**Kick-off: laser-guided low-lift pallet truck**

Small warehouses and workshops order from our catalogue. They move pallets between fixed points all day and can't spare a driver. They want a driverless pallet truck that finds its way by laser, with no tracks in the floor. We plan 300 a year.

**Work**
- Carry 1,500 kg, centred 600 mm from the fork heel.
- Take Euro pallets (EN 13698-1, 1,200 x 800 x 144 mm) from their ends. The openings there are 100 mm high and 227.5 mm wide, one on each side of a 145 mm middle block.
- Lift the pallet at least 80 mm clear of the floor within 6 s, heel and tip rising together.
- Travel at 1.2 m/s or more, laden, on level floors.
- Stay parked, laden and without power, on a 10% ramp.

**Fit**
- When driving itself, at most 1,900 mm long, 900 mm wide and 2,100 mm high.
- Turn within a radius of 1,700 mm.
- Weigh no more than 450 kg with its battery, for goods lifts and mezzanines.

**Energy**
- Run 5 h between charges at a shift's mean draw of 320 W. Customers' chargers are 48 V.
- Charge unattended. A completely flat truck must also take charge from a charger plugged in by hand.

**People**
- It shares aisles with people on foot and must meet ISO 3691-4.
- Bystanders must see from a distance what state it is in, and where on the floor it needs room.
- One person must be able to take over and lead it by hand, and to move it after a power failure.

**Surroundings:** indoors, dry, 5 to 40 °C, smooth concrete with small joints and hollows.

**Our means:** a general machinery maker's shop for sheet, plate, welding, machining, painting and assembly. Outside suppliers cover castings, forgings, extrusions, plastics, rubber, gears, heat treatment, electronics and catalogue components.

**Design reasoning**

### What 1,500 kg does to a truck that must fit under a pallet

With the load centre 600 mm from the heel, the load rollers take most of the weight. Roller and drive wheel stand 1,316 mm apart with the forks down, so each roller gets about 5.0 kN of payload. The whole laden truck weighs about 18.5 kN.

The pallet fixes the forks. They are 170 mm wide and 550 mm overall, which leaves 25 mm outside and 32.5 mm inside each opening. Their tops lie at 85 mm, 15 mm under the deck. They may run along the bottom boards but not across them, so the truck enters from the ends only.

### Main choices

| Question | Chosen | Alternative | Why it loses |
|---|---|---|---|
| Lifting the tips | One central cylinder, with a push rod along each fork | A cylinder in each fork | 25.3 kN at 120 bar needs a 52 mm bore. With 5 mm walls that is 62 mm, and the fork has 58.7 mm inside |
| Running gear | One steered drive wheel, two sprung casters | Two fixed wheels driven at different speeds | Their axle line lies 1,316 mm from that of the rollers, so every turn would scrub |
| Steering range | 90° each way | 60° each way | The front corner would sweep 1,830 mm; at 90° it sweeps 1,517 mm |
| Springs | Soft casters, stiff drive unit | Equal springs | The drive wheel would carry about 3.3 kN laden, and full braking would need a friction of 0.76 |
| Battery | Lithium iron phosphate, 18 kg | Lead-acid | About 57 kg for the same 1.7 kWh |

### Heel and tip rise together

The cylinder stands between the frame ribs and pushes the fork frame up by 120 mm. Rocker and upper links form a parallelogram, which keeps the forks level. The rocker's levers push the rods, and these swing the roller arms down.

Payload and fork frame put about 16 kN on the ram. A 50 mm bore has 1,963 mm², so that takes 82 bar; the relief valve opens at 120. The pump's 3.5 l/min give 30 mm/s, or 4 s for a lift.

Each rod pushes with 5.0 x 150 / 29.6 = 25.3 kN, or about 27 kN with the fork frame's weight. On the 20 x 38.1 mm of bush that each eye backs, that is 35 MPa, so they are acetal-lined and greased. A differential screw in each rod gives 1 mm a turn, about 5 mm at the roller, to level the forks.

The fork is an inverted channel of 6.35 mm plate. With the payload spread over the pallet's length, it is loaded most about 320 mm from the heel. There 1.34 kNm on 13,900 mm³ and the rod's 25.3 kN on 1,750 mm² add up to about 111 MPa.

### Keeping the braked wheel on the floor

The drive unit slides on two posts under springs of 256 N/mm each, fitted 5 mm short. Laden, the frame sinks another 5 mm, and the drive wheel carries about 5.7 kN.

- **Driving:** the motor's 4.77 Nm through 24:1, at 95%, give 109 Nm or 950 N at the 230 mm wheel. Rolling at 2% asks 370 N. At 3,000 rpm the truck does 1.5 m/s.
- **Braking:** the spring-applied 12 Nm brake gives 12 x 24 / 0.115 = 2.5 kN. That needs a friction of 0.44 and stops the laden truck from full speed in about 0.85 m.
- **Steering:** turning the 75 mm tread on the spot takes about 5,700 x 0.6 x 0.075 / 4 = 64 Nm. The servo gives 140 Nm through a 35:1 gearhead and gears of 30 and 105 teeth. The gearhead has taper rollers, because its pinion is overhung.

### Seeing, being seen and being led

The navigation scanner stands at the top of a twin-post mast, above most heads. Two obstacle scanners in the front corners look ahead, and back along both flanks through a slot in the skirt. A switch strip runs round the skirt's foot. Each fork tip has a photoelectric sensor, and flaps on the heel report that the pallet is fully on.

Light bars show the truck's state. Three projectors draw lines on the floor at its sides and ahead of it.

A tiller in front of the mast lets a person lead the truck; a gas spring raises it again. Its belly switch drives the truck away from the operator. A two-channel safety relay works the drivers' safe stop, brake, contactor and lift supply.

### Materials and processes at 300 a year

| Pieces | Material | Process | What it asks of the shape |
|---|---|---|---|
| Fork frame, cranks, rods, arms | S355 | Laser or flame cutting, bending, sawing, welding | Pivots reamed in line after the last seam |
| Drive frame, mast, covers | S235 | Laser or flame cutting, bending, rolling; sawn tube | Access for the reamer to lugs and ribs |
| Pivot pins, guide posts | 42CrMo4 | Turning, induction hardening, grinding | Plain diameters |
| Steering gears | 42CrMo4 | Turning, hobbing | Run-out for the hob |
| Plunger; gland and piston | C45; cast iron | Turning; the plunger is ground and chromed | Ground under size for the chrome |
| Hood | ABS | Vacuum forming, routing | Draft, large radii, one-sided tool |
| Tiller shells | ABS | Injection moulding | 3° draft, 3 mm walls |
| Pallet flaps | Stainless spring steel 301 | Laser cutting, bending | One shallow kink |

The welded frames may be 2 mm out, so they nest with 3.6 mm a side. Shims chosen at assembly leave 0.6 mm. Motors, brake, wheel gearbox, slewing ring, power pack, scanners and casters are bought.

### Cables, hose and charging

Cables run from one bulkhead to the other on a slotted bridge behind the drive motor. The mast's run inside its posts to two plugs, and the hood's hang in loops that let it be drawn off before unplugging. The one pressure hose bends at 55 mm, against a permitted 50.

Three strips on the front take charge unattended and are dead until a charger meets their pilot contact. A side socket reaches the battery by its own fuse and no switch, so a flat truck can charge there.

### Assembly and service

Both frames are welded, reamed and painted. Casters, scanners, cylinder and links go onto the drive frame. The linkage is built into the forks, and pins join the two frames. Power pack, battery, precharge relay and horn follow.

The drive unit is built on the bench and lowered onto its posts, whose feet are tightened from below once they have lined up. Then come the other electrics, mast and covers. Hood and side covers come off for service, and the rods are adjusted from below.

### Check against the brief

| Target | Verdict |
|---|---|
| 1,500 kg at 600 mm | Lifting met by calculation: 82 bar of 120. The forks' 111 MPa stay under S355's yield of 355 MPa, but the fatigue of their welds isn't shown and has to be worked out; load test to follow |
| Euro pallet, end entry | Met: 25 mm at the sides, 15 mm above |
| 80 mm clear within 6 s, heel and tip together | Met: about 101 mm at the heel laden, in 4 s. The springs' sink tips the forks by 0.2° |
| 1.2 m/s laden | Met by calculation, hood first: 1.5 m/s. Forks first it is held to 0.3 m/s |
| Parked on 10% | The brake holds 13%. The tyre's grip isn't shown: it needs a friction of 0.1 x 18.5 / 5.7 = 0.32, and more with the forks downhill, which has to be worked out for the tallest load and tested |
| 1,900 x 900 x 2,100 mm | Met: 1,697 x 774 x 1,902 mm, tiller upright; about 1,740 mm long with the larger battery |
| 1,700 mm turning radius | Met: 1,517 mm, forks down; about 1,560 mm with the larger battery |
| 450 kg | 388 kg estimated, plus 7 kg of battery and the steel of a longer body; to be weighed |
| 320 W mean | Estimated: 162 W for the 24 V rail, 134 W driving before losses in motor and gears, 24 W steering and lifting; to be measured |
| 5 h | 1,728 Wh / 320 W = 5.4 h when new; to be tested. Missed when aged to 80%: 4.3 h |
| 48 V, unattended and flat charging | Two 48 V inlets provided; to be tested. Unattended charging also needs a dock with matching contacts, which is not part of the truck: we must design one, or settle with our customers who supplies it |
| State and floor room visible | Lamps provided, and lines at the sides and ahead; missed behind the forks, where no line falls. Lamps that a load can't shade must mark it; their place has to be worked out |
| Led by hand, moved without power | Leading by hand is provided; to be tested. Moving it without power is missed: the hood must come off to reach the brake lever, and the tiller, which steers by wire, can't turn the wheel. A held brake lever and a hand drive for steering must be in reach with the hood on; how both get past the hood has to be worked out |
| ISO 3691-4 | Missed as long as the heel can crush a hand; the rest is to be assessed |
| 5 to 40 °C, small joints and hollows | Floor met: each millimetre of hollow takes 2 x 27 = 54 N off the drive wheel, which carries 1.9 kN even when empty. For 40 °C, the heat of battery and drivers under hood and side covers, where there is no fan, is still to be calculated |

Weak spots I must still close:
- The battery has only 8% in hand when new, which the drive's losses may well use up. Aged to 80%, it misses the 5 h even without them, at 4.3 h. It must grow to 50 Ah, about 7 kg more: 2,400 Wh x 0.8 / 5 h = 384 W when aged, which leaves 64 W for losses.
- The heel's cheeks pass 6 mm from the body's rear wall and can crush a hand there, as only the cylinder's bay is screened. Screens must keep hands out of that gap through the whole lift; their clearance to the moving heel has to be worked out.
- Travelling forks first relies on the tip sensors and the view along the flanks, so it is held to 0.3 m/s. Until safe sensors cover the load's full width, the truck may do so by itself only in marked pallet stations kept clear of people.
- Each mast post hides about 40° of the navigation scanner's view. Whether the other 280° always show it enough to find its place must be settled before release.

None of the changes asked for in this list and the table above is in the model that follows, and all of them hold up its release, except the wider sensors, if our customers accept the marked stations in their stead; that question is still open. The battery comes first: at the same density its case deepens to 106 x 50 / 36 = 147 mm, and its bay has 112 mm, so the body must become about 41 mm longer.

design.py (build123d, millimetres) builds the pieces and their assembly, and ends with product, the parts list, where each made piece names the folder of its shop programs. Its other words: bodies: what moves as one, the first standing still; joins: how the copies of a body hold; joints: a tree, each at 0 in the pose drawn; stops: copies that meet at the end of a range; loops: pins that close a linkage; couples: gears, screws, belts and cables; followers: pushed along until they touch; rolls: how it runs on the floor; springs: their two ends; cables: drawn only; order: each copy with the way it comes from, and how far; show: about six seconds of the product at work; along: threaded on before the wire is fixed; carries: the load of its use; yearly: how many are made in a year; spec: the ratings, loads, sizes and flows of such a product; drives: what moves each axis; tools: tool points with their payload; unit: two parts of one bought reducer or screw. Part 1 of 6:

FILE: design.py
"""Laser-guided low-lift pallet truck, 1,500 kg. X points from the forks to the hood, Y to the truck's left, Z up."""

import math
from functools import cache

from build123d import *


# Stock thicknesses
T1, T2, T3, T5, T6, T8, T10, T13, T16, T19, T32, T38 = 0.76, 1.9, 3.04, 4.76, 6.35, 7.94, 9.53, 12.7, 15.88, 19.05, 31.75, 38.1
PITCH = {3: 0.5, 4: 0.7, 5: 0.8, 6: 1, 8: 1.25, 10: 1.5, 20: 2.5}
CLEAR = {3: 3.4, 4: 4.5, 5: 5.5, 6: 6.6, 8: 9, 10: 11}
PLAY = 0.04  # off turned pins that turn or slide
TIGHT, BEARING_TIGHT = 0.03, 0.014  # off the holes of pressed pins, and on the pressed seats of ball bearings
LEAD = 0.5  # chamfer at the mouths of reamed holes and seats
SIDES = (-1, 1)  # right, left
X, Y, Z = Vector(1, 0, 0), Vector(0, 1, 0), Vector(0, 0, 1)


def polar(r, angle):
    return r * math.cos(math.radians(angle)), r * math.sin(math.radians(angle))


def tan(angle):
    return math.tan(math.radians(angle))


# Forks: 170 wide at 550 overall, for the 227.5 x 100 openings at the ends of a Euro pallet (EN 13698-1). End entry only: they cross no bottom boards
HEEL, FORK_L, FORK_W, FORK_Y, FORK_TOP, FORK_LOW = 7, 1220, 170, 190, 85, 20
FORK_BEND, TIP_L, TIP_W, TIP_LOW, RAMP_L, TIP_SENSOR_Z = 10, 125, 76, 40, 185, 19
CHANNEL_L = FORK_L - TIP_L
HEEL_W, HEEL_KNEE, HEEL_TOP_W, HEEL_TOP = 295, 340, 165, 570  # half widths and heights
HEEL_FRONT, CHEEK_FRONT, CHEEK_TOP = HEEL + T16, 76, 330
GUARD_X, GUARD_HALF = 55, 85  # it screens the cylinder's bay from hands, and stays 27 or more from the drive frame
FORK_CABLE, HEEL_HOLE = (72, 58), 10  # from the fork's middle, and height
FORK_BOSS, LOCK_PIN = (56, 46), 4  # plates inside the walls that hold the flush fork pin, and its spring pin
CONDUIT_WALL, CONDUIT_R = 1.2, 2  # square tubes that carry the sensors' cables
FORK_CONDUIT, FORK_CONDUIT_X, FORK_CONDUIT_Y = 9.525, (-1070, -110), 64
HEEL_CONDUIT, HEEL_CONDUIT_Y, HEEL_CONDUIT_Z = 15.875, 258, (270, 340)
FLAP_Y, FLAP_Z, FLAP_LEAN = (78, 100, 195, 290), (58, 95, 165, 262, 290), 12
FLAP_SCREWS, FLAP_SWITCH, FLAP_SWITCH_D = [(215, 278), (270, 278)], (272, 175), 18  # the switch trips when the pallet is 16 from the heel

# Lift linkage, lowered: a parallelogram of rocker and upper links keeps the forks level
# At 1,500 kg each rod pushes with 27 kN: 35 MPa in the greased bushes of its eyes, 33 MPa in those of cranks and arms
LIFT, PIN, BUSH, MAIN_PIN, MAIN_BUSH = 120, 20, 23, 22, 25
MAIN_BUSH_L, SHORT_BUSH_L, WIDE_BUSH_L, ROD_DOWEL_L = 20, 15, 40, 80
ROCKER_AT, ROCKER_ARM, LINK_Z = (50, 80), (135, 60), 390
LEVER, CRANK_BOSS, CRANK_NIPPLE = polar(33.5, 308), 24, 125
SHAFT_D, SHAFT_AT = 38.1, (53, 23.5)
ARM_AT, ROLLER_AT, ARM_LEVER = (-860, 38), (-150, 2), polar(30.5, 76)
WEB, WEB_AT, ARM_BOSS, ARM_HEEL = 25.4, (-55, 4), 18, 6
ROLLER_D, ROLLER_W, ROLLER_AXLE, ARM_W = 80, 93, 19.98, 134
ROD, ROD_DROP, EYE_L, EYE_R, EYE_NECK, EYE_NOSE = 28.575, 6, 62, 16, 9, 20
# Each rod is set in place by a differential screw, M20 x 2.5 in its heel eye and M20 x 1.5 in its bar: a turn gives 1, or 5 at the roller, and it has two turns each way
ADJUSTER, ADJUSTER_HEX, ADJUSTER_NUT, FINE_PITCH = 20, (23.812, 14), (30, 10), 1.5
COARSE_END, FINE_END = (26, 20, 4), (24, 17, 3.15)  # screwed in, standing out, and the relief at the hexagon
HEEL_EYE_L, HEEL_EYE_H, ADJUSTER_ROOM = 100, 32, 7
ARM_INNER, BOSS_Y = ARM_W / 2 - T13 - T32, FORK_W / 2 - T6 - T10 / 2  # from a fork's middle to the arm's lugs, and to the middle of a boss
# Fork frame, rocker and drive frame are welded to +-2, so they nest with 3.6 a side; shims of 0 to 6, chosen at assembly, leave the running play
SHIM, SIDE_PLAY, BUSH_FLANGE = 3, 0.6, 1.5
INNER = WIDE_BUSH_L / 2 + SIDE_PLAY + SHIM  # from a fork's middle to the cranks
OUTER = INNER + T19 + BUSH_FLANGE + SIDE_PLAY + SHIM  # and to the heel cheeks
YOKE_Y, LINK_Y = 25.5, 40.3  # inner faces of the heel ribs and upper links
RIB_Y = LINK_Y + T13 + BUSH_FLANGE + SIDE_PLAY + SHIM  # and of the frame ribs
ROCKER_PIVOT = (ROCKER_AT[0] + ROCKER_ARM[0], ROCKER_AT[1] + ROCKER_ARM[1])
LINK_PIVOT = (ROCKER_PIVOT[0], LINK_Z + ROCKER_ARM[1])
ROD_HEEL = (ROCKER_AT[0] + LEVER[0], ROCKER_AT[1] + LEVER[1])
ROD_TIP = (ARM_AT[0] + ARM_LEVER[0], ARM_AT[1] + ARM_LEVER[1])
ROLLER = (ARM_AT[0] + ROLLER_AT[0], ARM_AT[1] + ROLLER_AT[1])
ROD_SPAN = math.sqrt(math.dist(ROD_HEEL, ROD_TIP) ** 2 - ROD_DROP ** 2)  # along the bar, which points at the pin in the heel and passes under that at the tip
ADJUSTER_AT = HEEL_EYE_L + COARSE_END[1] + ADJUSTER_HEX[1] / 2  # from the pin in the heel
ROD_START = ADJUSTER_AT + ADJUSTER_HEX[1] / 2 + FINE_END[1]
CLIPS = {12: (11.5, 1, 3.3, 1.7), 20: (19, 1.2, 4, 2.6), 22: (21, 1.2, 4.2, 2.8)}  # DIN 471: groove, thickness, lug, width
PIN_END, PIN_FLOAT = 3, 0.6  # beyond a circlip's groove, and between the groove and the work
LIFT_SWITCHES = [(LINK_PIVOT[0] + x, LINK_PIVOT[1] + z) for x, z in (polar(45, 180 + s * 49) for s in SIDES)]  # the upper link covers one at each end of the lift

# Lift cylinder, single-acting: a bore of 50 gives 20 kN at 102 bar, and the relief valve opens at 120
RAM_X, RAM_FOOT, RAM_HEAD, RAM_D, CHROME = 125, 232, 503, 40, 0.02
RAM_NOSE = 20  # of the heel ribs; fully raised, they and the plunger stay 26 or more from top plate and top beam, where a finger needs 25 (ISO 13854)
BLOCK, BARREL_SEAT = (76.2, 111, 57.15), (63.7, 4)
BLOCK_TOP, PORT_Z, PORT_D, PORT_PITCH = 38, 21.5, 13.157, 1.337  # above the foot pin; the port is G1/4 (ISO 228)
PORT_FACE = (25, 1)  # spot face for the elbow's O-ring (ISO 1179-1)
PORT_X = BLOCK[0] / 2 - PORT_FACE[1]
BARREL_D, BARREL_BORE, BARREL_L, GLAND_THREAD = 63.5, 50, 198, 55
DEAD_L, DEAD_BORE = 25, 51  # relieved length at the weld, which the piston never enters
GLAND_D, GLAND_IN, GLAND_OUT, GLAND_SCREWED, WIPER_H, GUIDE = 62, 30, 14, 14, 5, (44, 20)
PISTON_Z, PISTON_THREAD, SEAL_Z, SEAL_LIP, O_RING_SEAT = (28, 48), 24, (32, 40), 44, (29, 1.5)
BARREL_Z = RAM_FOOT + BLOCK_TOP - BARREL_SEAT[1]
GLAND_Z = BARREL_Z + BARREL_L
# Hose: SAE 100R17, DN6, 210 bar, least radius 50, with swivel nuts on 24 degree cones M14 x 1.5 (ISO 8434-1)
HOSE_D, HOSE_R, HOSE_STRAIGHT, HOSE_THREAD, HOSE_END_L = 12, 55, 20, 14, 41
ELBOW_H, ELBOW_CONE = 16, (16, 24)
HOSE_WAY, HOSE_LEG = (RAM_X + PORT_X + ELBOW_H, RAM_FOOT + PORT_Z), ELBOW_CONE[0] + HOSE_END_L + HOSE_STRAIGHT + HOSE_R

# Drive frame
REAR, FRONT, HALF, CORNER = 82, 449, 352, 190
SKIRT_Z, DECK_Z, DECK_REAR, DECK_WING = 35, 203, 150, 240
RAIL_Z, RAIL_CORNER, LEDGE_Z = (33, 78), 105, 170
BUMPER_Z, BUMPER_H, BUMPER_RAIL, BUMPER_DEEP, BUMPER_LEAD, LEAD_HOLE = 55, 42, 10, 30, 105, 10
BUMPER_SCREWS = [((FRONT, s * 130, BUMPER_Z), X) for s in SIDES] + [((130, s * HALF, BUMPER_Z), Y * s) for s in SIDES]
ARC = (FRONT - CORNER, HALF - CORNER)  # centre of the skirt's left corner
SCANNER_R, SCANNER_SCREWS = 206, [(4, -16), (4, 16)]
SCAN_Z, SCAN_SLOT, SCAN_POST, SCAN_Y = 108, 20, 10, 300  # the scanners look back along the flanks through a slot; at that height nothing else stands further out than SCAN_Y
STRIP, STRIP_Z, STRIP_SCREW_Y, INSULATOR = (200, 20), (99, 136, 173), 70, (236, 102, 6)
INSULATOR_SCREWS = [(s * 109, z) for s in SIDES for z in (STRIP_Z[0], STRIP_Z[2])]
BULK_X, RIB_FRONT, TOP_Z = 200, 210, 683
BULK_FRONT, RIB_OUT, BEAM_TOP = BULK_X + T13, RIB_Y + T13, TOP_Z - T13
BEAM_Z, BEAM_REAR, TRAY_Z, WALL_Z = BEAM_TOP - T16, 168, 220, 218
CLIP_ROOM = (24, 14)  # half length and depth of the notches that keep seams away from the frame pins' circlips
TOP_SCREWS, TOP_DOWELS, TOP_DOWEL = [(x, s * 165) for s in SIDES for x in (166, 197)], [(181, s * 205) for s in SIDES], 8
# Sprung casters carry 430 N each and give 27 N/mm, so that the payload goes to the drive wheel
CASTER_AT, CASTER_H, CASTER_D, CASTER_TRAIL = (300, 244), DECK_Z - T16, 100, 24
CASTER_TRAVEL, CASTER_SEAT, CASTER_SPRING, CASTER_TONGUE = (-3, 15), -22, (44, 5, 56), (16, 60)  # the spring's diameter, wire and fitted length
CASTER_HOLES = [(a * 40, b * 40) for a in SIDES for b in SIDES]
BATTERY, BATTERY_AT, BATTERY_SHOULDER, BATTERY_TAB = (106, 222, 378), (143, -189), (44, 95), 3  # its case follows the slope of the cover
BATTERY_SCREWS, BATTERY_KEEPER = [(118, -313), (168, -313)], (112, 620)  # at its foot, and at its top, in the frame rib
PACK_AT = (148, HOSE_LEG + ELBOW_H + 50, 404)
PACK_SCREWS = [(y, PACK_AT[2]) for y in (160, 202)]
MAST_WAY, HIGH_WAY, LOW_WAYS, WAY_D, SMALL_WAY = (166, 632), (205, 628), {-1: (318, 242), 1: (262, 238)}, 28, 22  # cable ways
WALL_WAY, DECK_WAY = (114, 626), (385, 235)

SEAM, HOOD_Z, KNEE_Z, HOOD_TOP, TOP_HALF = 237, 205, 440, 689, 228
LEAN, DRAFT, HOOD_WALL = 2.5, 3, 3.5
CREASE_R, RIM_R, BULGE_R, BULGE_Z, BULGE_LEAN, BULGE_BLEND = 45, 14, 130, 470, 7.5, 80
KNEE_HALF = HALF - (KNEE_Z - HOOD_Z) * tan(LEAN)
SLOPE = math.degrees(math.atan2(KNEE_HALF - TOP_HALF, HOOD_TOP - KNEE_Z))
CAMERA_Z, CAMERA_SLOT, CAMERA_X = 561, (76, 16), 364
BUTTON_HOLE = 22.5  # for 22 mm controls (IEC 60947-5-1)
BUTTON_X, BUTTON_Z = 318, [640 - 43 * k for k in range(4)]
BUTTONS = {name: [(s, BUTTON_X, BUTTON_Z[k]) for s, k in spots] for name, spots in (("Stop button", [(-1, 0), (1, 2)]), ("Mode switch", [(-1, 1)]), ("Release button", [(-1, 2)]), ("Power button", [(-1, 3)]), ("Start button", [(1, 1)]))}
EVERY_BUTTON = [at for spots in BUTTONS.values() for at in spots]
HOOD_SCREWS, COVER_SCREWS = [(254, 235), (254, 632)], (250, 480, 625)
SOCKETS, HANDLE, CHARGE_SOCKET, SIDE_SENSOR = [(120, z) for z in (318, 362, 406)], (168, 365), (160, 245), (142, 638)
HANDLE_HOLE, CHARGE_HOLE = (30, 84), (30, 40)

# Drive unit
STEER_X, WHEEL_D, WHEEL_W, WELL_R = 306, 230, 75, 130
AXLE_Z = WHEEL_D / 2
MODULE, RING_TEETH, PINION_TEETH, SENSOR_TEETH, BACKLASH, MESH_ANGLE = 2, 105, 30, 21, 0.12, 60
SPUR_RATIO, BEVEL_RATIO, GEARHEAD_RATIO, LAY_Y = 3, 8, 35, 58
GEAR_Z, GEAR_H, HEAD_H = 258, 20, 22
SLEW_BORE, SLEW_D, SLEW_H, SLEW_INNER, SLEW_OUTER = 80, 165, 22, 97, 148
SLEW_Z, SLEW_SEAT, SLEW_RECESS, RELIEF = GEAR_Z + GEAR_H + 2, SLEW_D + PLAY, 3, (132, 4.5)
PLATE_Z = SLEW_Z + SLEW_H - SLEW_RECESS
PLATE_TOP = PLATE_Z + T19
PINION_AT = polar(MODULE * (RING_TEETH + PINION_TEETH) / 2, MESH_ANGLE)
SENSOR_AT = polar(MODULE * (RING_TEETH + SENSOR_TEETH) / 2, -MESH_ANGLE)
INNER_SCREWS = [polar(SLEW_INNER / 2, 36 * k) for k in range(10)]
OUTER_SCREWS = [polar(SLEW_OUTER / 2, 36 * k) for k in range(10)]
GEARBOX_PILOT, GEARBOX_SCREWS = 60, [polar(75, a) for a in (25, 155, 205, 245, 295, 335)]
MOTOR_PILOT, MOTOR_L, MOTOR_SCREWS = 110, 182, [polar(72.5, 45 + 90 * k) for k in range(4)]  # 130 servo flange
GEARHEAD_PILOT, GEARHEAD_SCREWS = 70, [polar(42.5, MESH_ANGLE + 45 + 90 * k) for k in range(4)]  # size 75 gearhead: its taper rollers bear 4 kN and 236 N m, the mesh asks 2.8 kN and 196 N m at most
GEARHEAD_FLANGE, GEARHEAD_SHOULDER, GEARHEAD_SHAFT, PINION_BORE = 7, 20, 56, 22
COUPLING_D, COUPLING_Z, JAW_Z, HUB_SCREW_Z = 55, (276.5, 312), (281, 295), 304  # jaw coupling between motor and gearbox; it takes up 0.2 of offset
ENCODER_PILOT, ENCODER_SCREWS = 20, [polar(15, 120 * k - MESH_ANGLE) for k in range(3)]
BRAKE_H, BRAKE_FLANGE, BRAKE_SCREWS, WHEEL_SCREWS = 49.8, 7, [polar(45, 90 + 120 * k) for k in range(3)], [polar(38, 90 + 72 * k) for k in range(5)]
RELEASE_Z, RELEASE_ANGLE, RELEASE_L, RELEASE_SWING = 27, -25, 115, 8  # the brake's hand release is pulled up level, with the hood off
TAIL_D, TACHO_H, TACHO_HUB, TACHO_SCREWS = 12, 22, (24, 8), [(s * 31, 0) for s in SIDES]  # the speed encoder stands on the brake, on the tail of the motor's shaft
PINION_Z, KEYWAY, SENSOR_GEAR_Z, SENSOR_GEAR_H, SET_SCREW_Z = GEAR_Z + 1, (6, 13.8), 262, 12, 26
PINION_H = PLATE_TOP - GEARHEAD_SHOULDER - PINION_Z
DOG_R, LIMIT_R = 92, 95  # the steering dog trips a switch 3 degrees past the range, and meets a stop 10 degrees past it
DOG_HOLE = 9.98  # a light press fit on the m6 dowel, which stands under the teeth
LIMITS, DOG_STOPS = ([polar(r, s * angle) for s in SIDES] for r, angle in ((LIMIT_R, 96), (DOG_R, 106)))
POST_Y, POST_D, POST_THREAD, SLEEVE_SEAT, SLEEVE_Z, SLEEVE_FLANGE = 165, 34, 24, 32, 290, 12
# An emergency stop with 1,500 kg puts 280 N m and 3.6 kN on each post's foot; its four screws hold it down to 890 N m, and from slipping to 13 kN
POST_FOOT, POST_FILLET, POST_SCREWS = (66, 16), 1.5, [polar(24, 45 + 90 * k) for k in range(4)]
SLEEVE_BORE, SLEEVE_BUSH, BUSH_SUNK, SLEEVE_SCREWS = 20.5, 20, 2, [polar(24, 45 + 90 * k) for k in range(4)]
# The springs give 256 N/mm each. Empty, the unit rests on the posts' shoulders with 1.9 kN on the wheel; 1,500 kg sink the frame 5 and put 5.7 kN on it
BUMP, SPRING_FITTED, SPRING_FREE, SPRING_D, SPRING_WIRE, SPRING_COILS = 12, 100, 105, 53, 10, 5
SPRING_Z = PLATE_TOP + SLEEVE_FLANGE
POST_TOP = SPRING_Z + SPRING_FITTED
BRACKET_SCREWS, BRACKET_HALF = (464, 490), 29

# Electrics on the bulkheads: y, z, width, height, depth, sockets
UNITS = {
    "Precharge relay": (-128, 250, 36, 70, 30, 2), "Horn": (126, 250, 40, 70, 30, 1),
    "Traction driver": (-268, 368, 110, 130, 55, 6), "Main contactor": (-229, 258, 56, 76, 55, 8), "Main fuse": (-280, 254, 40, 92, 30, 8),
    "Charge relay": (-240, 472, 56, 76, 55, 8), "Navigation controller": (-152, 561, 162, 96, 45, 25),
    "Steering driver": (268, 378, 110, 100, 45, 8), "Converter": (250, 290, 104, 66, 35, 5), "Safety relay": (245, 484, 90, 100, 50, 20), "Branch fuses": (230, 573, 56, 70, 30, 4)}
LOW_UNITS = list(UNITS)[:2]  # under the drive plate
BRIDGE_HALF, BRIDGE_Z, BRIDGE_SCREWS, TIE_PITCH = 87, (345, 505), [(s * 79, z) for s in SIDES for z in (375, 495)], 20
HOOD_SOCKET, HOOD_SOCKET_DEEP, HOOD_PLUG_AT, HOOD_PLUG_L = (146, 633), 20, 13, 34
HOOD_SOCKET_SCREWS, PLUG_THREAD = [(s * 33, 0) for s in SIDES], 20  # round plugs M20 x 1.5
SOCKET_PITCH, SOCKET_H, UNIT_FLANGE = 18, 6, 4
BOARD, BOARD_AT, BOARD_LIFT = (120, 80, 2), (135, 570), 10
BOARD_LOADS = {"green": 8, "white": 8, "horn": 5, "charge relay": 5, "projectors": 18, "pump relay": 5, "valve": 18}  # watts
BOARD_OUTLETS = ("right light", "left light", *list(BOARD_LOADS)[2:])  # each light bar has both colours
BOARD_PLUGS = {"supply": (-38, -30), "control": (38, -30), "lift loop": (54, 6), **{name: (14 * (k - 3), 30) for k, name in enumerate(BOARD_OUTLETS)}}
BOARD_HOLES = [(a * (BOARD[0] / 2 - 5), b * (BOARD[1] / 2 - 5)) for a in SIDES for b in SIDES]

# Mast
HEIGHT, MAST_X, MAST_Y, MAST, MAST_R, MAST_WALL = 1902, 163, 89, (63.5, 38.1), 5, 3
MAST_FRONT, MAST_BACK, MAST_OUT, MAST_IN = MAST_X + MAST[0] / 2, MAST_X - MAST[0] / 2, MAST_Y + MAST[1] / 2, MAST_Y - MAST[1] / 2
FOOT, FOOT_TOP = (78, 244), 810
CONSOLE_Z, SCREEN, SCREEN_Z = (1213, 1433), (228, 155, 33), 1356
VESA = [(a * 37.5, SCREEN_Z + b * 37.5) for a in SIDES for b in SIDES]  # VESA 75
CONSOLE_SCREWS = (1235, 1411)
BAR_Z, BAR_W, BAR_DEEP, CAP_H = (1436, 1748), 54, 28, 12
TRAY_TOP, TRAY_FRONT, BAND_HALF, BAND_Z, ROOF_FRONT = 1795, 295, 92, 1736, 285
LIDAR_X, LIDAR_SCREWS = 215, [(a * 40, b * 40) for a in SIDES for b in SIDES]
SIDE_LAMP, FRONT_LAMP, LAMP_DROP, STEM_D, STEM_THREAD = (226, 122), 236, 55, 15.875, 12
LAMP, LAMP_PIVOT, LAMP_TILTS = (50, 40), 30, (30, 30, 35)  # the lines fall 1,140 to each side of the middle, and 950 ahead of the bumper
LAMP_WAY = (212, 1778)
MAST_WAYS, GROMMET_D, BAR_WAY, LIDAR_WAY = (1300, 1765), 18, 1472, 185
ANTENNA_AT = (312, 36)

# Tiller; x counts from its upright axis
TILLER_X, HOUSING_D, HOUSING_H, HOUSING_PCD, HOUSING_SINK = 405, 79, 48, 67, 13.5
HOUSING_Z = BEAM_TOP - HOUSING_H
HOUSING_SCREWS = [polar(HOUSING_PCD / 2, 45 + 90 * k) for k in range(4)]
# Two taper roller bearings 32006 stand back to back. 1,000 N on the lowered grip put 12 kN on each, of a static 44, and 190 MPa on the spindle
TAPER_D, TAPER_W, TAPER_CUP, TAPER_DEEP, TAPER_NUT = 55, 17, 13, 17.5, (45, 7)
ANGLE_SCREWS, ANGLE_H, ANGLE_HUB, ANGLE_BORE, ANGLE_FLAT = [(0, s * HOUSING_PCD / 2) for s in SIDES], 15, (38, 7), 25, 11.5  # the hub is screwed to a flat that faces straight ahead
SPINDLE_D, SPINDLE_SLIP, SPINDLE_BORE, SPINDLE_NECK, SPINDLE_HEAD, SPINDLE_Z = 30, 0.02, 14, 40, 70, (685, 712)
SPINDLE_END, SPINDLE_THREAD = HOUSING_Z - ANGLE_H - ANGLE_HUB[1], (HOUSING_Z - 8, HOUSING_Z + 3)
DOG_W, DOG_END, DOG_Z, STOP_BLOCK = 20, 54, 686, 16
DETENT_R, DETENT_BALL, DETENT_STROKE, DETENT_SEAT, SEAT_D, SEAT_L = 45, 4.5, 1.5, 3.5, 7, 8  # it holds the tiller straight with 0.9 N m
SWING_Z, SWING, LUG_Y, LUG_BACK, LUG_FRONT = 765, 80, 19.4, -28, 42.2
ZONE_SWITCH = (polar(30, 230)[0], SWING_Z + polar(30, 230)[1])
STRUT_FOOT, STRUT_HEAD = (29.5, 744.5), (8, 955)  # the gas spring lifts the lowered tiller with 15.6 N m against 10.6 of weight
TILLER_W, TILLER_BACK, TILLER_NOSE, TILLER_TAPER, TILLER_L = 64, -20, (50, 800), 5, 362
LOOP_D, LOOP_WALL, LOOP_R, LOOP_Y, LOOP_H, LOOP_Z = 25.4, 2, 40, 148, 60, 1192  # half width and half height of its centre line
SHELL_DEEP, SHELL_WALL, SHELL_EDGE, SHELL_DRAFT, SHELL_SEAT = 40, 3, 21, 3, 4
BOWL_HALF, BOWL_TOP, NECK_HALF, NECK_Z, COLUMN_HALF, COLUMN_TOP = 167, 1184, 40, 1040, 46, 1282
SHELL_SCREWS = [(s * y, z) for s in SIDES for y, z in ((48, 1104), (80, 1157))]
SHELL_GAP, HEAD_SCREWS = 1.5, [(s * 20, z) for s in SIDES for z in (1080, 1140)]  # the shells hang on the arm's back, and stand clear of loop, arm and throttle shaft
THROTTLE_Z, THROTTLE_D, THROTTLE_SCREWS, KEYPAD_Z = 1208, 10, (1115, 1145), 1215
CREEP_KEY, CREEP_Z = (44, 36), 1238
BELLY_FLANGE, BELLY_STROKE = 1.5, 5
CAMERA_SCREWS = [(345, s * 25) for s in SIDES]
ARM_SCREWS = (30, 192)  # up the front of the arm


def outline(*corners):
    """A flat face through corners (x, y) or (x, y, radius)."""
    if sum(a[0] * b[1] - a[1] * b[0] for a, b in zip(corners, corners[1:] + corners[:1])) < 0:
        corners = corners[::-1]
    points, stops = [Vector(c[0], c[1]) for c in corners], []
    for k, (p, c) in enumerate(zip(points, corners)):
        u, v = (points[k - 1] - p).normalized(), (points[(k + 1) % len(points)] - p).normalized()
        r, half = c[2] if len(c) > 2 else 0, math.acos(max(-1, u.dot(v))) / 2
        stops.append((p + u * (r / math.tan(half)), p + (u + v).normalized() * (r / math.sin(half) - r), p + v * (r / math.tan(half))) if r else (p,))
    edges = []
    for here, there in zip(stops, stops[1:] + stops[:1]):
        edges += [Edge.make_three_point_arc(*here)] if len(here) > 1 else []
        edges += [Edge.make_line(here[-1], there[0])] if (here[-1] - there[0]).length > 1e-5 else []
    return Face(Wire(edges))


def twin(half, about):
    """The corners of one half, followed by their mirror image about the sketch's "x" or "y" axis."""
    a, b = (1, -1) if about == "x" else (-1, 1)
    return [*half, *[(c[0] * a, c[1] * b, *c[2:]) for c in reversed(half) if c[about == "x"]]]


def bosses(*circles):
    """A link's face: straight flanks round circles (x, y, radius), taken anticlockwise."""
    ways = [math.degrees(math.atan2(b[1] - a[1], b[0] - a[0]) - math.acos((a[2] - b[2]) / math.dist(a[:2], b[:2]))) for a, b in zip(circles, circles[1:] + circles[:1])]
    rim = lambda c, angle: Vector(c[:2]) + Vector(polar(c[2], angle))
    edges = []
    for k, c in enumerate(circles):
        edges.append(Edge.make_three_point_arc(rim(c, ways[k - 1]), rim(c, ways[k - 1] + (ways[k] - ways[k - 1]) % 360 / 2), rim(c, ways[k])))
        edges.append(Edge.make_line(rim(c, ways[k]), rim(circles[(k + 1) % len(circles)], ways[k])))
    return Face(Wire(edges))


def bent(path, t, r):
    """The section of a bent sheet: path is its outside and turns left at each bend, r is the inner radius."""
    points = [Vector(p) for p in path]
    normals = [Z.cross(b - a).normalized() for a, b in zip(points, points[1:])]
    inside = [p + (m + n) * (t / (1 + m.dot(n))) for p, m, n in zip(points, normals[:1] + normals, normals + normals[-1:])]
    bends = lambda row, radius: [(p.X, p.Y, radius if 0 < k < len(row) - 1 else 0) for k, p in enumerate(row)]
    return outline(*bends(points, r + t), *bends(inside[::-1], r))


def teeth(count):
    """The face of a spur gear of 20 degrees pressure angle, with a tooth on +x."""
    pitch_r = MODULE * count / 2
    base, root, tip = pitch_r * math.cos(math.radians(20)), pitch_r - 1.25 * MODULE, pitch_r + MODULE
    involute = lambda r: math.tan(a := math.acos(min(base / r, 1))) - a
    half = lambda r: math.degrees((math.pi * MODULE / 2 - BACKLASH) / (2 * pitch_r) + involute(pitch_r) - involute(r))
    radii, edges = (max(root, base), (max(root, base) + tip) / 2 - 0.4, tip), []
    for k in range(count):
        at = lambda r, way, step=0: polar(r, 360 * (k + step) / count + way * half(r))
        edges += [Edge.make_three_point_arc(*[at(r, way) for r in radii]) for way in SIDES]
        edges += [Edge.make_line(at(root, way), at(base, way)) for way in SIDES if base > root]
        edges += [Edge.make_three_point_arc(at(tip, -1), at(tip, 0), at(tip, 1)), Edge.make_line(at(root, 1), at(root, -1, 1))]
    return Face(Wire.combine(edges)[0])


def aim(point, axis, across=None):
    """A place at the point whose z lies along the axis."""
    return Plane(origin=point, z_dir=axis, x_dir=across).location


def holes(spots, d):
    """Round holes in the open sketch."""
    with Locations(*spots):
        Circle(d / 2, mode=Mode.SUBTRACT)


def drill(places, d, depth):
    """Holes in the open part, each from its place down its z."""
    with Locations(*places):
        Cylinder(d / 2, depth, align=(Align.CENTER, Align.CENTER, Align.MAX), mode=Mode.SUBTRACT)


def tap(places, d, depth, pitch=None):
    """Blind threads, over a core hole that is three pitches deeper."""
    pitch = pitch or PITCH[d]
    drill(places, d, depth)
    drill(places, round(d - pitch + 0.01, 1), depth + 3 * pitch)


def lead_in(part, *sizes):
    """Chamfers the mouths of the open part's holes of these sizes."""
    chamfer([e for e in part.edges().filter_by(GeomType.CIRCLE) if e.is_closed and any(abs(2 * e.radius - d) < 0.005 for d in sizes)], LEAD)


def countersink(places, d):
    """A lead-in at each place, for a hole down its z."""
    with Locations(*places):
        Cone(d / 2 - LEAD, d / 2 + LEAD, 2 * LEAD, align=(Align.CENTER, Align.CENTER, Align.MAX), mode=Mode.SUBTRACT)


def post(d, z0, z1, at=(0, 0), mode=Mode.ADD):
    """An upright round bar in the open part."""
    with Locations((*at, (z0 + z1) / 2)):
        Cylinder(d / 2, abs(z1 - z0), mode=mode)


def axle(d, y0, y1, at=(0, 0), mode=Mode.ADD):
    """A round bar along y, at (x, z), in the open part."""
    with Locations((at[0], (y0 + y1) / 2, at[1])):
        Cylinder(d / 2, abs(y1 - y0), rotation=(90, 0, 0), mode=mode)


def block(x0, x1, y0, y1, z0, z1, mode=Mode.ADD):
    with Locations(((x0 + x1) / 2, (y0 + y1) / 2, (z0 + z1) / 2)):
        Box(abs(x1 - x0), abs(y1 - y0), abs(z1 - z0), mode=mode)


def prism(face, z0, z1, mode=Mode.ADD):
    """A face pushed up through the open part."""
    extrude(face.translate(Z * z0), amount=z1 - z0, dir=Z, mode=mode)


def hexagon(across):
    return outline(*[polar(across / math.sqrt(3), 60 * k) for k in range(6)])


def oblong(long, wide, r):
    return outline(*twin([(-long / 2, wide / 2, r), (long / 2, wide / 2, r)], "x"))


def turned(profile):
    """A round piece about z from its half section, (radius, z) or (radius, z, fillet)."""
    with BuildPart() as piece:
        with BuildSketch(Plane.XZ):
            add(outline(*profile))
        revolve(axis=Axis.Z)
    return piece.part


def side_half(z, inset=0):
    """Half the body's width at a height, that far inside the covers."""
    if z <= KNEE_Z:
        return HALF - (z - HOOD_Z) * tan(LEAN) - inset / math.cos(math.radians(LEAN))
    return KNEE_HALF - (z - KNEE_Z) * tan(SLOPE) - inset / math.cos(math.radians(SLOPE))


def side_line(s, top):
    """Corners (y, z) along the inside of a side cover, from the deck up."""
    knee = Vector(KNEE_HALF, KNEE_Z) - Vector(polar(T2 / math.cos(math.radians(SLOPE - LEAN) / 2), (SLOPE + LEAN) / 2))
    return [(s * side_half(DECK_Z, T2), DECK_Z), (s * knee.X, knee.Y, 8), (s * side_half(top, T2), top)]


def on_side(s, x, z, inset=0):
    """A place on a side cover, or ahead of the seam on the hood, whose flanks have draft."""
    out = Vector(0, *polar(1, LEAN if z <= KNEE_Z else SLOPE))
    normal = (out + X * tan(DRAFT) * (x >= SEAM)).normalized()
    y = side_half(z) - max(x - SEAM, 0) * normal.X / normal.Y
    normal = Vector(normal.X, s * normal.Y, normal.Z)
    return aim(Vector(x, s * y, z) - normal * inset, normal, X - normal * normal.X)


# ---------------------------------------------------------------- Fork frame


def make_fork():
    """From the heel at x = 0 towards the tip."""
    pivot, roller = ARM_AT[0] - HEEL, ROLLER[0] - HEEL
    with BuildPart() as fork:
        with BuildSketch(Plane.YZ):
            add(bent([(FORK_W / 2, FORK_LOW), (FORK_W / 2, FORK_TOP), (-FORK_W / 2, FORK_TOP), (-FORK_W / 2, FORK_LOW)], T6, FORK_BEND))
        extrude(amount=-CHANNEL_L)
        with BuildSketch(Plane.XZ):  # the walls ramp up to the tip
            add(outline((RAMP_L - CHANNEL_L, FORK_LOW), (-CHANNEL_L, TIP_LOW), (-CHANNEL_L, FORK_LOW)))
            with Locations((pivot, ARM_AT[1])):
                Circle(MAIN_PIN / 2)
        extrude(amount=FORK_W, both=True, mode=Mode.SUBTRACT)
        countersink([aim((pivot, s * FORK_W / 2, ARM_AT[1]), Y * s) for s in SIDES], MAIN_PIN)
        with BuildSketch(Plane.XY.offset(FORK_TOP)):  # windows for the roller, and for the arm's lever and grease nipples
            with Locations((roller, 0)):
                RectangleRounded(56, ROLLER_W + 8, 6)
            with Locations((pivot + 4, 0)):
                RectangleRounded(96, ARM_W - 2 * T13 + 5, 6)
        extrude(amount=-T6, mode=Mode.SUBTRACT)
    return fork.part


def make_fork_boss():
    """About the fork pin."""
    with BuildPart() as boss:
        with BuildSketch(Plane.XZ):
            with Locations((0, FORK_LOW + FORK_BOSS[1] / 2 - ARM_AT[1])):
                RectangleRounded(*FORK_BOSS, 6)
            holes([(0, 0)], MAIN_PIN)
        extrude(amount=T10 / 2, both=True)
        drill([aim((FORK_BOSS[0] / 2, 0, 0), X)], LOCK_PIN, FORK_BOSS[0])
        countersink([aim((0, s * T10 / 2, 0), Y * s) for s in SIDES], MAIN_PIN)
    return boss.part


def make_fork_tip():
    with BuildPart() as tip:
        with BuildSketch():
            add(outline(*twin([(0, FORK_W / 2), (-TIP_L, TIP_W / 2, 2 * T5 + 1)], "x")))
        extrude(amount=-T6)
    return tip.part


def make_fork_nose():
    with BuildPart() as nose:
        with BuildSketch():
            add(bent(twin([(-1.7, FORK_W / 2 - 0.7), (-TIP_L, TIP_W / 2)], "x"), T5, T5 + 1))
        extrude(amount=FORK_TOP - T6 - TIP_LOW)
        drill([aim((-TIP_L, 0, TIP_SENSOR_Z), -X)], 18, T5)  # M18 x 1 for the tip sensor
    return nose.part


def make_heel_plate():
    way = T38 / 2 + 4  # for the push rod's eye
    notch = [(FORK_Y - way, FORK_LOW), (FORK_Y - way, 74, 6), (FORK_Y + way, 74, 6), (FORK_Y + way, FORK_LOW)]
    with BuildPart() as plate:
        with BuildSketch(Plane.YZ):
            add(outline(*twin([*notch, (HEEL_W, FORK_LOW, 8), (HEEL_W, HEEL_KNEE, 100), (HEEL_TOP_W, HEEL_TOP, 40)], "y")))
            holes([(s * (FORK_Y + FORK_CABLE[0]), FORK_CABLE[1]) for s in SIDES], HEEL_HOLE)
            holes([(s * y, z) for s in SIDES for y, z in FLAP_SCREWS], 4)
            holes([(s * FLAP_SWITCH[0], FLAP_SWITCH[1]) for s in SIDES], FLAP_SWITCH_D)
        extrude(amount=T16)
    return plate.part


def make_heel_cheek():
    with BuildPart() as cheek:
        with BuildSketch(Plane.XZ):
            add(outline((HEEL_FRONT, 30), (CHEEK_FRONT, 48, 10), (CHEEK_FRONT, 130, 40), (HEEL_FRONT + 14, CHEEK_TOP - 70, 5), (HEEL_FRONT, CHEEK_TOP - 70)))
            holes([ROCKER_AT], MAIN_PIN)
        extrude(amount=T13 / 2, both=True)
        lead_in(cheek, MAIN_PIN)
    return cheek.part


def make_heel_rib():
    low, top = RAM_HEAD - RAM_NOSE, RAM_HEAD + RAM_NOSE
    with BuildPart() as rib:  # it reaches over the cylinder
        with BuildSketch(Plane.XZ):
            add(outline((HEEL_FRONT, 110), (HEEL_FRONT + 14, 110, 5), (CHEEK_FRONT, 220, 40), (CHEEK_FRONT, low - 36, 20), (RAM_X - 24, low, 20), (RAM_X + RAM_NOSE, low, RAM_NOSE), (RAM_X + RAM_NOSE, top, RAM_NOSE), (HEEL_FRONT, top)))
            holes([(ROCKER_AT[0], LINK_Z), (RAM_X, RAM_HEAD)], PIN)
        extrude(amount=T13 / 2, both=True)
        lead_in(rib, PIN)
    return rib.part


def make_lift_guard():
    """It stands on the heel ribs and rises with them."""
    foot = RAM_HEAD + RAM_NOSE
    with BuildPart() as guard:
        with BuildSketch(Plane.XZ):
            add(bent([(HEEL_FRONT, foot), (GUARD_X, foot), (GUARD_X, TOP_Z)], T3, 3.5))
        extrude(amount=GUARD_HALF, both=True)
        fillet(guard.edges().filter_by(Axis.X).group_by(Axis.Z)[-1], 15)
    return guard.part


def conduit(side, start, end):
    with BuildPart() as tube:
        with BuildSketch():
            RectangleRounded(side, side, CONDUIT_R)
            RectangleRounded(side - 2 * CONDUIT_WALL, side - 2 * CONDUIT_WALL, CONDUIT_R - CONDUIT_WALL, mode=Mode.SUBTRACT)
        extrude(amount=end - start)
    return tube.part


def make_fork_conduit():
    return conduit(FORK_CONDUIT, *FORK_CONDUIT_X)


def make_heel_conduit():
    return conduit(HEEL_CONDUIT, *HEEL_CONDUIT_Z)


def pallet_flap(s):
    """A leaf that the pallet presses towards the switch in the heel; a tab hangs from its arm, between the forks."""
    (inner, tab, step, outer), (foot, low, ledge, root, top) = FLAP_Y, FLAP_Z
    corners = (inner, foot, 4), (tab, foot, 4), (tab, low, 4), (outer, low, 4), (outer, top, 4), (step, top, 4), (step, ledge, 4), (inner, ledge, 4)
    with BuildPart() as flap:
        with BuildSketch(Plane.XZ):
            add(bent([(-root * tan(FLAP_LEAN), 0), (0, root), (0, top)], T1, 4))
        extrude(amount=outer, both=True)
        with BuildSketch(Plane.YZ):
            add(outline(*[(s * c[0], *c[1:]) for c in corners]))
            holes([(s * y, z) for y, z in FLAP_SCREWS], CLEAR[4])
        extrude(amount=root, both=True, mode=Mode.INTERSECT)
    return flap.part


def make_left_flap():
    return pallet_flap(1)


def make_right_flap():
    return pallet_flap(-1)


# ---------------------------------------------------------------- Lift linkage


# The gun reaches the nipples with the forks raised, and those at the heel ends of the rods with the forks lowered
CRANK_GREASE = aim((polar(CRANK_BOSS, CRANK_NIPPLE)[0], 0, polar(CRANK_BOSS, CRANK_NIPPLE)[1]), (polar(1, CRANK_NIPPLE)[0], 0, polar(1, CRANK_NIPPLE)[1]), Y)
EYE_GREASE, ARM_GREASE = aim((-EYE_NOSE, 0, 0), -X, Y), aim((ARM_HEEL + ARM_BOSS, 0, 0), X, Y)


def make_crank():
    """Rocker arm and lever in one, about its pivot in the heel."""
    with BuildPart() as crank:
        with BuildSketch(Plane.XZ):
            add(bosses((0, 0, CRANK_BOSS), (*LEVER, 19), (*ROCKER_ARM, 21), (*SHAFT_AT, 31)))
            holes([(0, 0)], MAIN_BUSH)
            holes([LEVER], PIN - TIGHT)
            holes([ROCKER_ARM], PIN)
            holes([SHAFT_AT], SHAFT_D + 0.4)
        extrude(amount=T19 / 2, both=True)
        lead_in(crank, MAIN_BUSH, PIN - TIGHT, PIN)
        drill([CRANK_GREASE], 6, CRANK_BOSS)
    return crank.part


def make_cross_shaft():
    half = FORK_Y + INNER + T19 - 5
    with BuildPart() as shaft:
        axle(SHAFT_D, -half, half)
    return shaft.part


def make_rocker_lug():
    top = DECK_Z - T16 - ROCKER_PIVOT[1]
    with BuildPart() as lug:
        with BuildSketch(Plane.XZ):
            add(outline((-32, top), (-22, -22, 20), (22, -22, 20), (40, top)))
            holes([(0, 0)], BUSH)
        extrude(amount=T38 / 2, both=True)
        lead_in(lug, BUSH)
    return lug.part


def make_upper_link():
    with BuildPart() as link:
        with BuildSketch(Plane.XZ):
            add(bosses((0, 0, 21), (*ROCKER_ARM, 21)))
            holes([(0, 0), ROCKER_ARM], BUSH)
        extrude(amount=T13 / 2, both=True)
        lead_in(link, BUSH)
    return link.part


def make_push_rod():
    """From the adjuster's end at x = 0 towards the tip."""
    with BuildPart() as rod:
        with BuildSketch(Plane.YZ):
            Rectangle(ROD, ROD)
        extrude(amount=ROD_START + EYE_L - ROD_SPAN)
        tap([aim((0, 0, 0), X)], ADJUSTER, FINE_END[0] + ADJUSTER_ROOM, FINE_PITCH)
    return rod.part


def make_rod_adjuster():
    """About the middle of its hexagon, with the coarse end up."""
    r, half = ADJUSTER / 2, ADJUSTER_HEX[1] / 2

    def stud(way, inside, out, relief, pitch):
        root, end = r - 0.7 * pitch, half + out + inside
        return [(x, way * z) for x, z in ((root, half), (root, half + relief), (r, half + relief), (r, end - 1.5), (r - 1.5, end), (0, end))]

    with BuildPart() as adjuster:
        add(turned([*stud(-1, *FINE_END, FINE_PITCH)[::-1], *stud(1, *COARSE_END, PITCH[ADJUSTER])]))
        prism(hexagon(ADJUSTER_HEX[0]), -half, half)
    return adjuster.part


def make_heel_eye(stock=0):
    """Its shank is straight, so that the adjuster is not bent. stock: left on its end for facing."""
    nose, end = 12, HEEL_EYE_L + stock
    with BuildPart() as eye:
        with BuildSketch(Plane.XZ):
            add(bosses((0, 0, EYE_R), (nose - EYE_NOSE, 0, nose)))
            add(outline(*twin([(0, EYE_NECK), (30, EYE_NECK, 20), (54, HEEL_EYE_H / 2, 20), (end, HEEL_EYE_H / 2)], "x")))
            holes([(0, 0)], BUSH)
        extrude(amount=T38 / 2, both=True)
        lead_in(eye, BUSH)
        drill([EYE_GREASE], 6, EYE_NOSE)
        tap([aim((end, 0, 0), X)], ADJUSTER, COARSE_END[0] + ADJUSTER_ROOM + stock)
    return eye.part


def make_rod_eye():
    """Its shank is cranked under the roller arm's pin; its nose takes the grease nipple."""
    low, top, nose = 2 - ROD_DROP - ROD / 2, ROD / 2 - ROD_DROP - 2, 12
    with BuildPart() as eye:
        with BuildSketch(Plane.XZ):
            add(bosses((0, 0, EYE_R), (nose - EYE_NOSE, 0, nose)))
            add(outline((0, -EYE_NECK), (32, -EYE_NECK, 20), (EYE_L - 8, low, 10), (EYE_L, low), (EYE_L, top), (24, EYE_NECK, 20), (0, EYE_NECK)))
            holes([(0, 0)], BUSH)
        extrude(amount=T38 / 2, both=True)
        lead_in(eye, BUSH)
        drill([EYE_GREASE], 6, EYE_NOSE)
    return eye.part


def make_arm_cheek():
    belly = (WEB_AT[0], 5, ARM_BOSS + 5)
    with BuildPart() as cheek:
        with BuildSketch(Plane.XZ):
            add(bosses((ARM_HEEL, 0, ARM_BOSS), belly, (*ROLLER_AT, ARM_BOSS), belly))
            holes([(0, 0)], MAIN_BUSH)
            holes([ROLLER_AT], PIN)
        extrude(amount=T13 / 2, both=True)
        lead_in(cheek, MAIN_BUSH, PIN)
        drill([Pos(ROLLER_AT[0], 0, 25)], 5, 50)
    return cheek.part


def make_arm_web():
    with BuildPart() as web:
        Box(WEB, 2 * ARM_INNER, WEB)
    return web.part


def make_arm_lug():
    """It runs on the fork pin, and its tail is welded along the cheek by fillets 100 long, so that no weld is bent. Its nipple feeds the room between two bushes."""
    with BuildPart() as lug:
        with BuildSketch(Plane.XZ):
            add(bosses((ARM_HEEL, 0, ARM_BOSS), (*ARM_LEVER, EYE_R), (-88, WEB_AT[1], 13)))
            holes([(0, 0)], MAIN_BUSH)
            holes([ARM_LEVER], PIN - TIGHT)
        extrude(amount=T32 / 2, both=True)
        lead_in(lug, MAIN_BUSH, PIN - TIGHT)
        drill([ARM_GREASE], 6, ARM_HEEL + ARM_BOSS)
    return lug.part


def make_roller_axle():
    r, half = ROLLER_AXLE / 2, ARM_W / 2
    with BuildPart() as shaft:
        add(turned([(0, -half), (r - 1, -half), (r, 1 - half), (r, half - 1), (r - 1, half), (0, half)]))
        drill([aim((0, 15, s * (half - T13 / 2)), Y) for s in SIDES], 5, 30)
    return shaft.part


def make_roller_spacer():
    long = (ARM_W - ROLLER_W) / 2 - T13 - 0.4
    return turned([(10.2, 0), (13, 0), (13.5, 0.5), (13.5, long - 0.5), (13, long), (10.2, long)])


def pin_length(d, grip):
    return grip + 2 * (PIN_FLOAT + CLIPS[d][1] + 0.1 + PIN_END)


def pivot_pin(d, grip):
    """A pin with a DIN 471 groove beyond each end of its grip."""
    r, root, end, lead = (d - PLAY) / 2, CLIPS[d][0] / 2, pin_length(d, grip) / 2, min(d / 16, 1)
    half = [(r, grip / 2 + PIN_FLOAT), (root, grip / 2 + PIN_FLOAT), (root, end - PIN_END), (r, end - PIN_END), (r, end - lead), (r - lead, end), (0, end)]
    return turned([*[(x, -z) for x, z in reversed(half)], *half])


PINS = {"Rocker pin": (PIN, 2 * (INNER + T19)), "Heel pin": (MAIN_PIN, 2 * (OUTER + T13)), "Ram pin": (PIN, 2 * (YOKE_Y + T13)), "Link pin": (PIN, 2 * (LINK_Y + T13)), "Frame pin": (PIN, 2 * RIB_OUT), "Swing pin": (12, TILLER_W)}


def make_rocker_pin():
    return pivot_pin(*PINS["Rocker pin"])


def make_heel_pin():
    return pivot_pin(*PINS["Heel pin"])


def make_ram_pin():
    return pivot_pin(*PINS["Ram pin"])


def make_link_pin():
    return pivot_pin(*PINS["Link pin"])


def make_frame_pin():
    return pivot_pin(*PINS["Frame pin"])


def make_fork_pin():
    """It ends inside the fork's flanks; a spring pin through one boss locks it."""
    r, half = (MAIN_PIN - PLAY) / 2, FORK_W / 2 - 0.5
    with BuildPart() as pin:
        add(turned([(0, -half), (r - 1, -half), (r, 1 - half), (r, half - 1), (r - 1, half), (0, half)]))
        drill([aim((MAIN_PIN, 0, BOSS_Y), X)], LOCK_PIN, 2 * MAIN_PIN)
    return pin.part


def make_swing_pin():
    return pivot_pin(*PINS["Swing pin"])


# ---------------------------------------------------------------- Lift cylinder


def make_cylinder_base():
    """About its pin. A recess centres the barrel; the oil comes in at the front and rises beside the plunger's foot."""
    with BuildPart() as base:
        with Locations((0, 0, BLOCK_TOP - BLOCK[2] / 2)):
            Box(*BLOCK)
        axle(BUSH, -BLOCK[1], BLOCK[1], mode=Mode.SUBTRACT)
        lead_in(base, BUSH)
        drill([Pos(0, 0, BLOCK_TOP)], *BARREL_SEAT)
        drill([aim((BLOCK[0] / 2, 0, PORT_Z), X)], *PORT_FACE)
        tap([aim((PORT_X, 0, PORT_Z), X)], PORT_D, 17, PORT_PITCH)
        drill([Pos(18.5, 0, BLOCK_TOP)], 6, BLOCK_TOP - PORT_Z)
    return base.part


def make_cylinder_barrel():
    r, bore, top, relief = BARREL_D / 2, BARREL_BORE / 2, BARREL_L, BARREL_L - GLAND_SCREWED - 4
    with BuildPart() as barrel:
        add(turned([(bore, DEAD_L), (DEAD_BORE / 2, DEAD_L - 3), (DEAD_BORE / 2, 0), (r, 0), (r, top), (GLAND_THREAD / 2, top), (GLAND_THREAD / 2, relief + 4), (GLAND_THREAD / 2 + 0.3, relief + 4), (GLAND_THREAD / 2 + 0.3, relief), (bore + 1, relief), (bore, relief - 4)]))
        drill([aim((r, 0, top - GLAND_IN - 3), X)], 3, 10)  # the room above the piston breathes here
    return barrel.part

def make_cylinder_gland():
    """Screwed in by M55 x 1.5; it holds the plunger's guide bush and the wiper, and stops the piston."""
    free, pilot, thread, rim, guide, under = RAM_D / 2 + 0.25, (BARREL_BORE - PLAY) / 2, GLAND_THREAD / 2, GLAND_D / 2, GUIDE[0] / 2, GLAND_OUT - WIPER_H
    with BuildPart() as gland:
        add(turned([(free + 0.5, -GLAND_IN), (pilot - 0.5, -GLAND_IN), (pilot, 0.5 - GLAND_IN), (pilot, -GLAND_SCREWED), (thread - 1, -GLAND_SCREWED), (thread, 1 - GLAND_SCREWED), (thread, -3.15), (thread - 1.2, -3.15), (thread - 1.2, 0),
                    (rim, 0), (rim, GLAND_OUT - 1), (rim - 1, GLAND_OUT), (24 + LEAD, GLAND_OUT), (24, GLAND_OUT - LEAD), (24, under), (guide + LEAD, under), (guide, under - LEAD), (guide, under - GUIDE[1]),
                    (free, under - GUIDE[1]), (free, 0.5 - GLAND_IN)]))
        drill([Pos(0, s * 27.5, GLAND_OUT) for s in SIDES], 4, 6)  # for the pin spanner
    return gland.part


def make_piston():
    """Screwed on by M24 x 1.5; an O-ring 25 x 2, squeezed by a quarter under the plunger's shoulder, shuts the thread. The seal snaps over a low lip."""
    r, lip, (low, top) = (BARREL_BORE - 0.1) / 2, SEAL_LIP / 2, PISTON_Z
    with BuildPart() as piston:
        add(turned([(PISTON_THREAD / 2, low), (lip - 1, low), (lip, low + 2.5), (lip, SEAL_Z[0]), (20, SEAL_Z[0]), (20, SEAL_Z[1]), (r, SEAL_Z[1]), (r, top - 0.5), (r - 0.5, top), (PISTON_THREAD / 2, top)]))
        drill([Pos(0, 0, top)], *O_RING_SEAT)
        drill([aim((0, s * 16.5, low), -Z) for s in SIDES], 4, 4)  # for the pin spanner
    return piston.part


def make_plunger():
    """Drawn as ground: the chrome brings it to 39.96. Its foot stands on the base and keeps the piston above the weld."""
    r, top, stud, (low, seat) = (RAM_D - PLAY) / 2 - CHROME, RAM_HEAD - BARREL_Z + RAM_NOSE - 1, PISTON_THREAD / 2, PISTON_Z
    foot = stud - 1.5
    with BuildPart() as plunger:
        add(turned([(0, 0), (foot - 1, 0), (foot, 1), (foot, low - 1.5), (stud, low), (stud, seat - 3.15), (stud - 1.2, seat - 3.15), (stud - 1.2, seat), (r, seat), (r, top - 4), (r - 1.5, top), (0, top)]))
        axle(BUSH, -RAM_D, RAM_D, (0, RAM_HEAD - BARREL_Z), Mode.SUBTRACT)
        countersink([aim((0, s * r, RAM_HEAD - BARREL_Z), Y * s) for s in SIDES], BUSH)
    return plunger.part


# ---------------------------------------------------------------- Drive frame


def round_front(grow):
    return twin([(REAR, -HALF - grow), (FRONT + grow, -HALF - grow)], "x")


def make_skirt():
    with BuildPart() as skirt:
        with BuildSketch(Plane.XY.offset(SKIRT_Z)):
            add(bent(round_front(0), T6, CORNER - T6))
        extrude(amount=DECK_Z - SKIRT_Z)
        for s in SIDES:  # the scanners sit in these windows
            with BuildSketch(Plane.XY.offset(RAIL_Z[1] + 8)):
                add(outline(*[(ARC[0] + x, s * (ARC[1] + y)) for x, y in (polar(CORNER - 15, 35), polar(CORNER + 15, 35), polar(CORNER + 15, 55), polar(CORNER - 15, 55))]))
            extrude(amount=LEDGE_Z - T5 - RAIL_Z[1] - 8, mode=Mode.SUBTRACT)
            with BuildSketch(Plane.XZ.offset(-s * SCAN_Y)):  # and their slots run on from there
                add(outline(*[(x, SCAN_Z + z, r) for x, z, r in twin([(REAR + SCAN_POST, SCAN_SLOT / 2, 4), (ARC[0] + polar(CORNER, 45)[0], SCAN_SLOT / 2, 0)], "x")]))
            extrude(amount=HALF, dir=Y * s, mode=Mode.SUBTRACT)
        with BuildSketch(Plane.YZ.offset(FRONT)):
            with Locations(*[(s * STRIP_SCREW_Y, STRIP_Z[1]) for s in SIDES]):
                RectangleRounded(30, INSULATOR[1] - 6, 6)
            with Locations(*INSULATOR_SCREWS):
                Circle(2.5)
        extrude(amount=-T6, mode=Mode.SUBTRACT)
        drill([aim(*at) for at in BUMPER_SCREWS], CLEAR[6], T6)
        drill([aim((FRONT, BUMPER_LEAD, BUMPER_Z), X)], LEAD_HOLE, T6)  # for the bumper's cable
        axle(WAY_D, -HALF, HALF, ROCKER_PIVOT, Mode.SUBTRACT)  # the rocker lugs are reamed through these plugged holes
    return skirt.part


def make_skirt_stay():
    """It carries the skirt below the slot, round the inside of the scanner's view."""
    out, inner, top, low, high = HALF - T6, SCAN_Y - 38, DECK_Z - T16, SCAN_Z - SCAN_SLOT / 2, SCAN_Z + SCAN_SLOT / 2
    with BuildPart() as stay:
        with BuildSketch(Plane.YZ):
            add(outline((inner, top), (inner, low - 14, 20), (out - 20, SKIRT_Z + 5, 10), (out, SKIRT_Z + 5), (out, low), (SCAN_Y, low, 6), (SCAN_Y, high, 6), (out, high), (out, top - 10), (out - 10, top)))
        extrude(amount=T6 / 2, both=True)
    return stay.part


def make_bumper_rail():
    with BuildPart() as rail:
        with BuildSketch(Plane.XY.offset(RAIL_Z[0])):
            add(bent(round_front(T5), T5, RAIL_CORNER - T5))
        extrude(amount=RAIL_Z[1] - RAIL_Z[0])
        drill([aim(Vector(at) + way * T5, way) for at, way in BUMPER_SCREWS], CLEAR[6], T5)
        drill([aim((FRONT + T5, BUMPER_LEAD, BUMPER_Z), X)], LEAD_HOLE + 4, T5)
    return rail.part


def make_ledge():
    """Roof or floor of a scanner's recess, about the centre of the skirt's corner."""
    reach = CORNER + T5
    with BuildPart() as ledge:
        with BuildSketch():
            add(outline((0, 0), (reach, 0), (reach, reach, RAIL_CORNER), (0, reach)))
            Circle(CORNER, mode=Mode.SUBTRACT)
            with Locations(Rot(0, 0, 45) * Pos(SCANNER_R, 0)):
                holes(SCANNER_SCREWS, CLEAR[4])
        extrude(amount=T5)
    return ledge.part
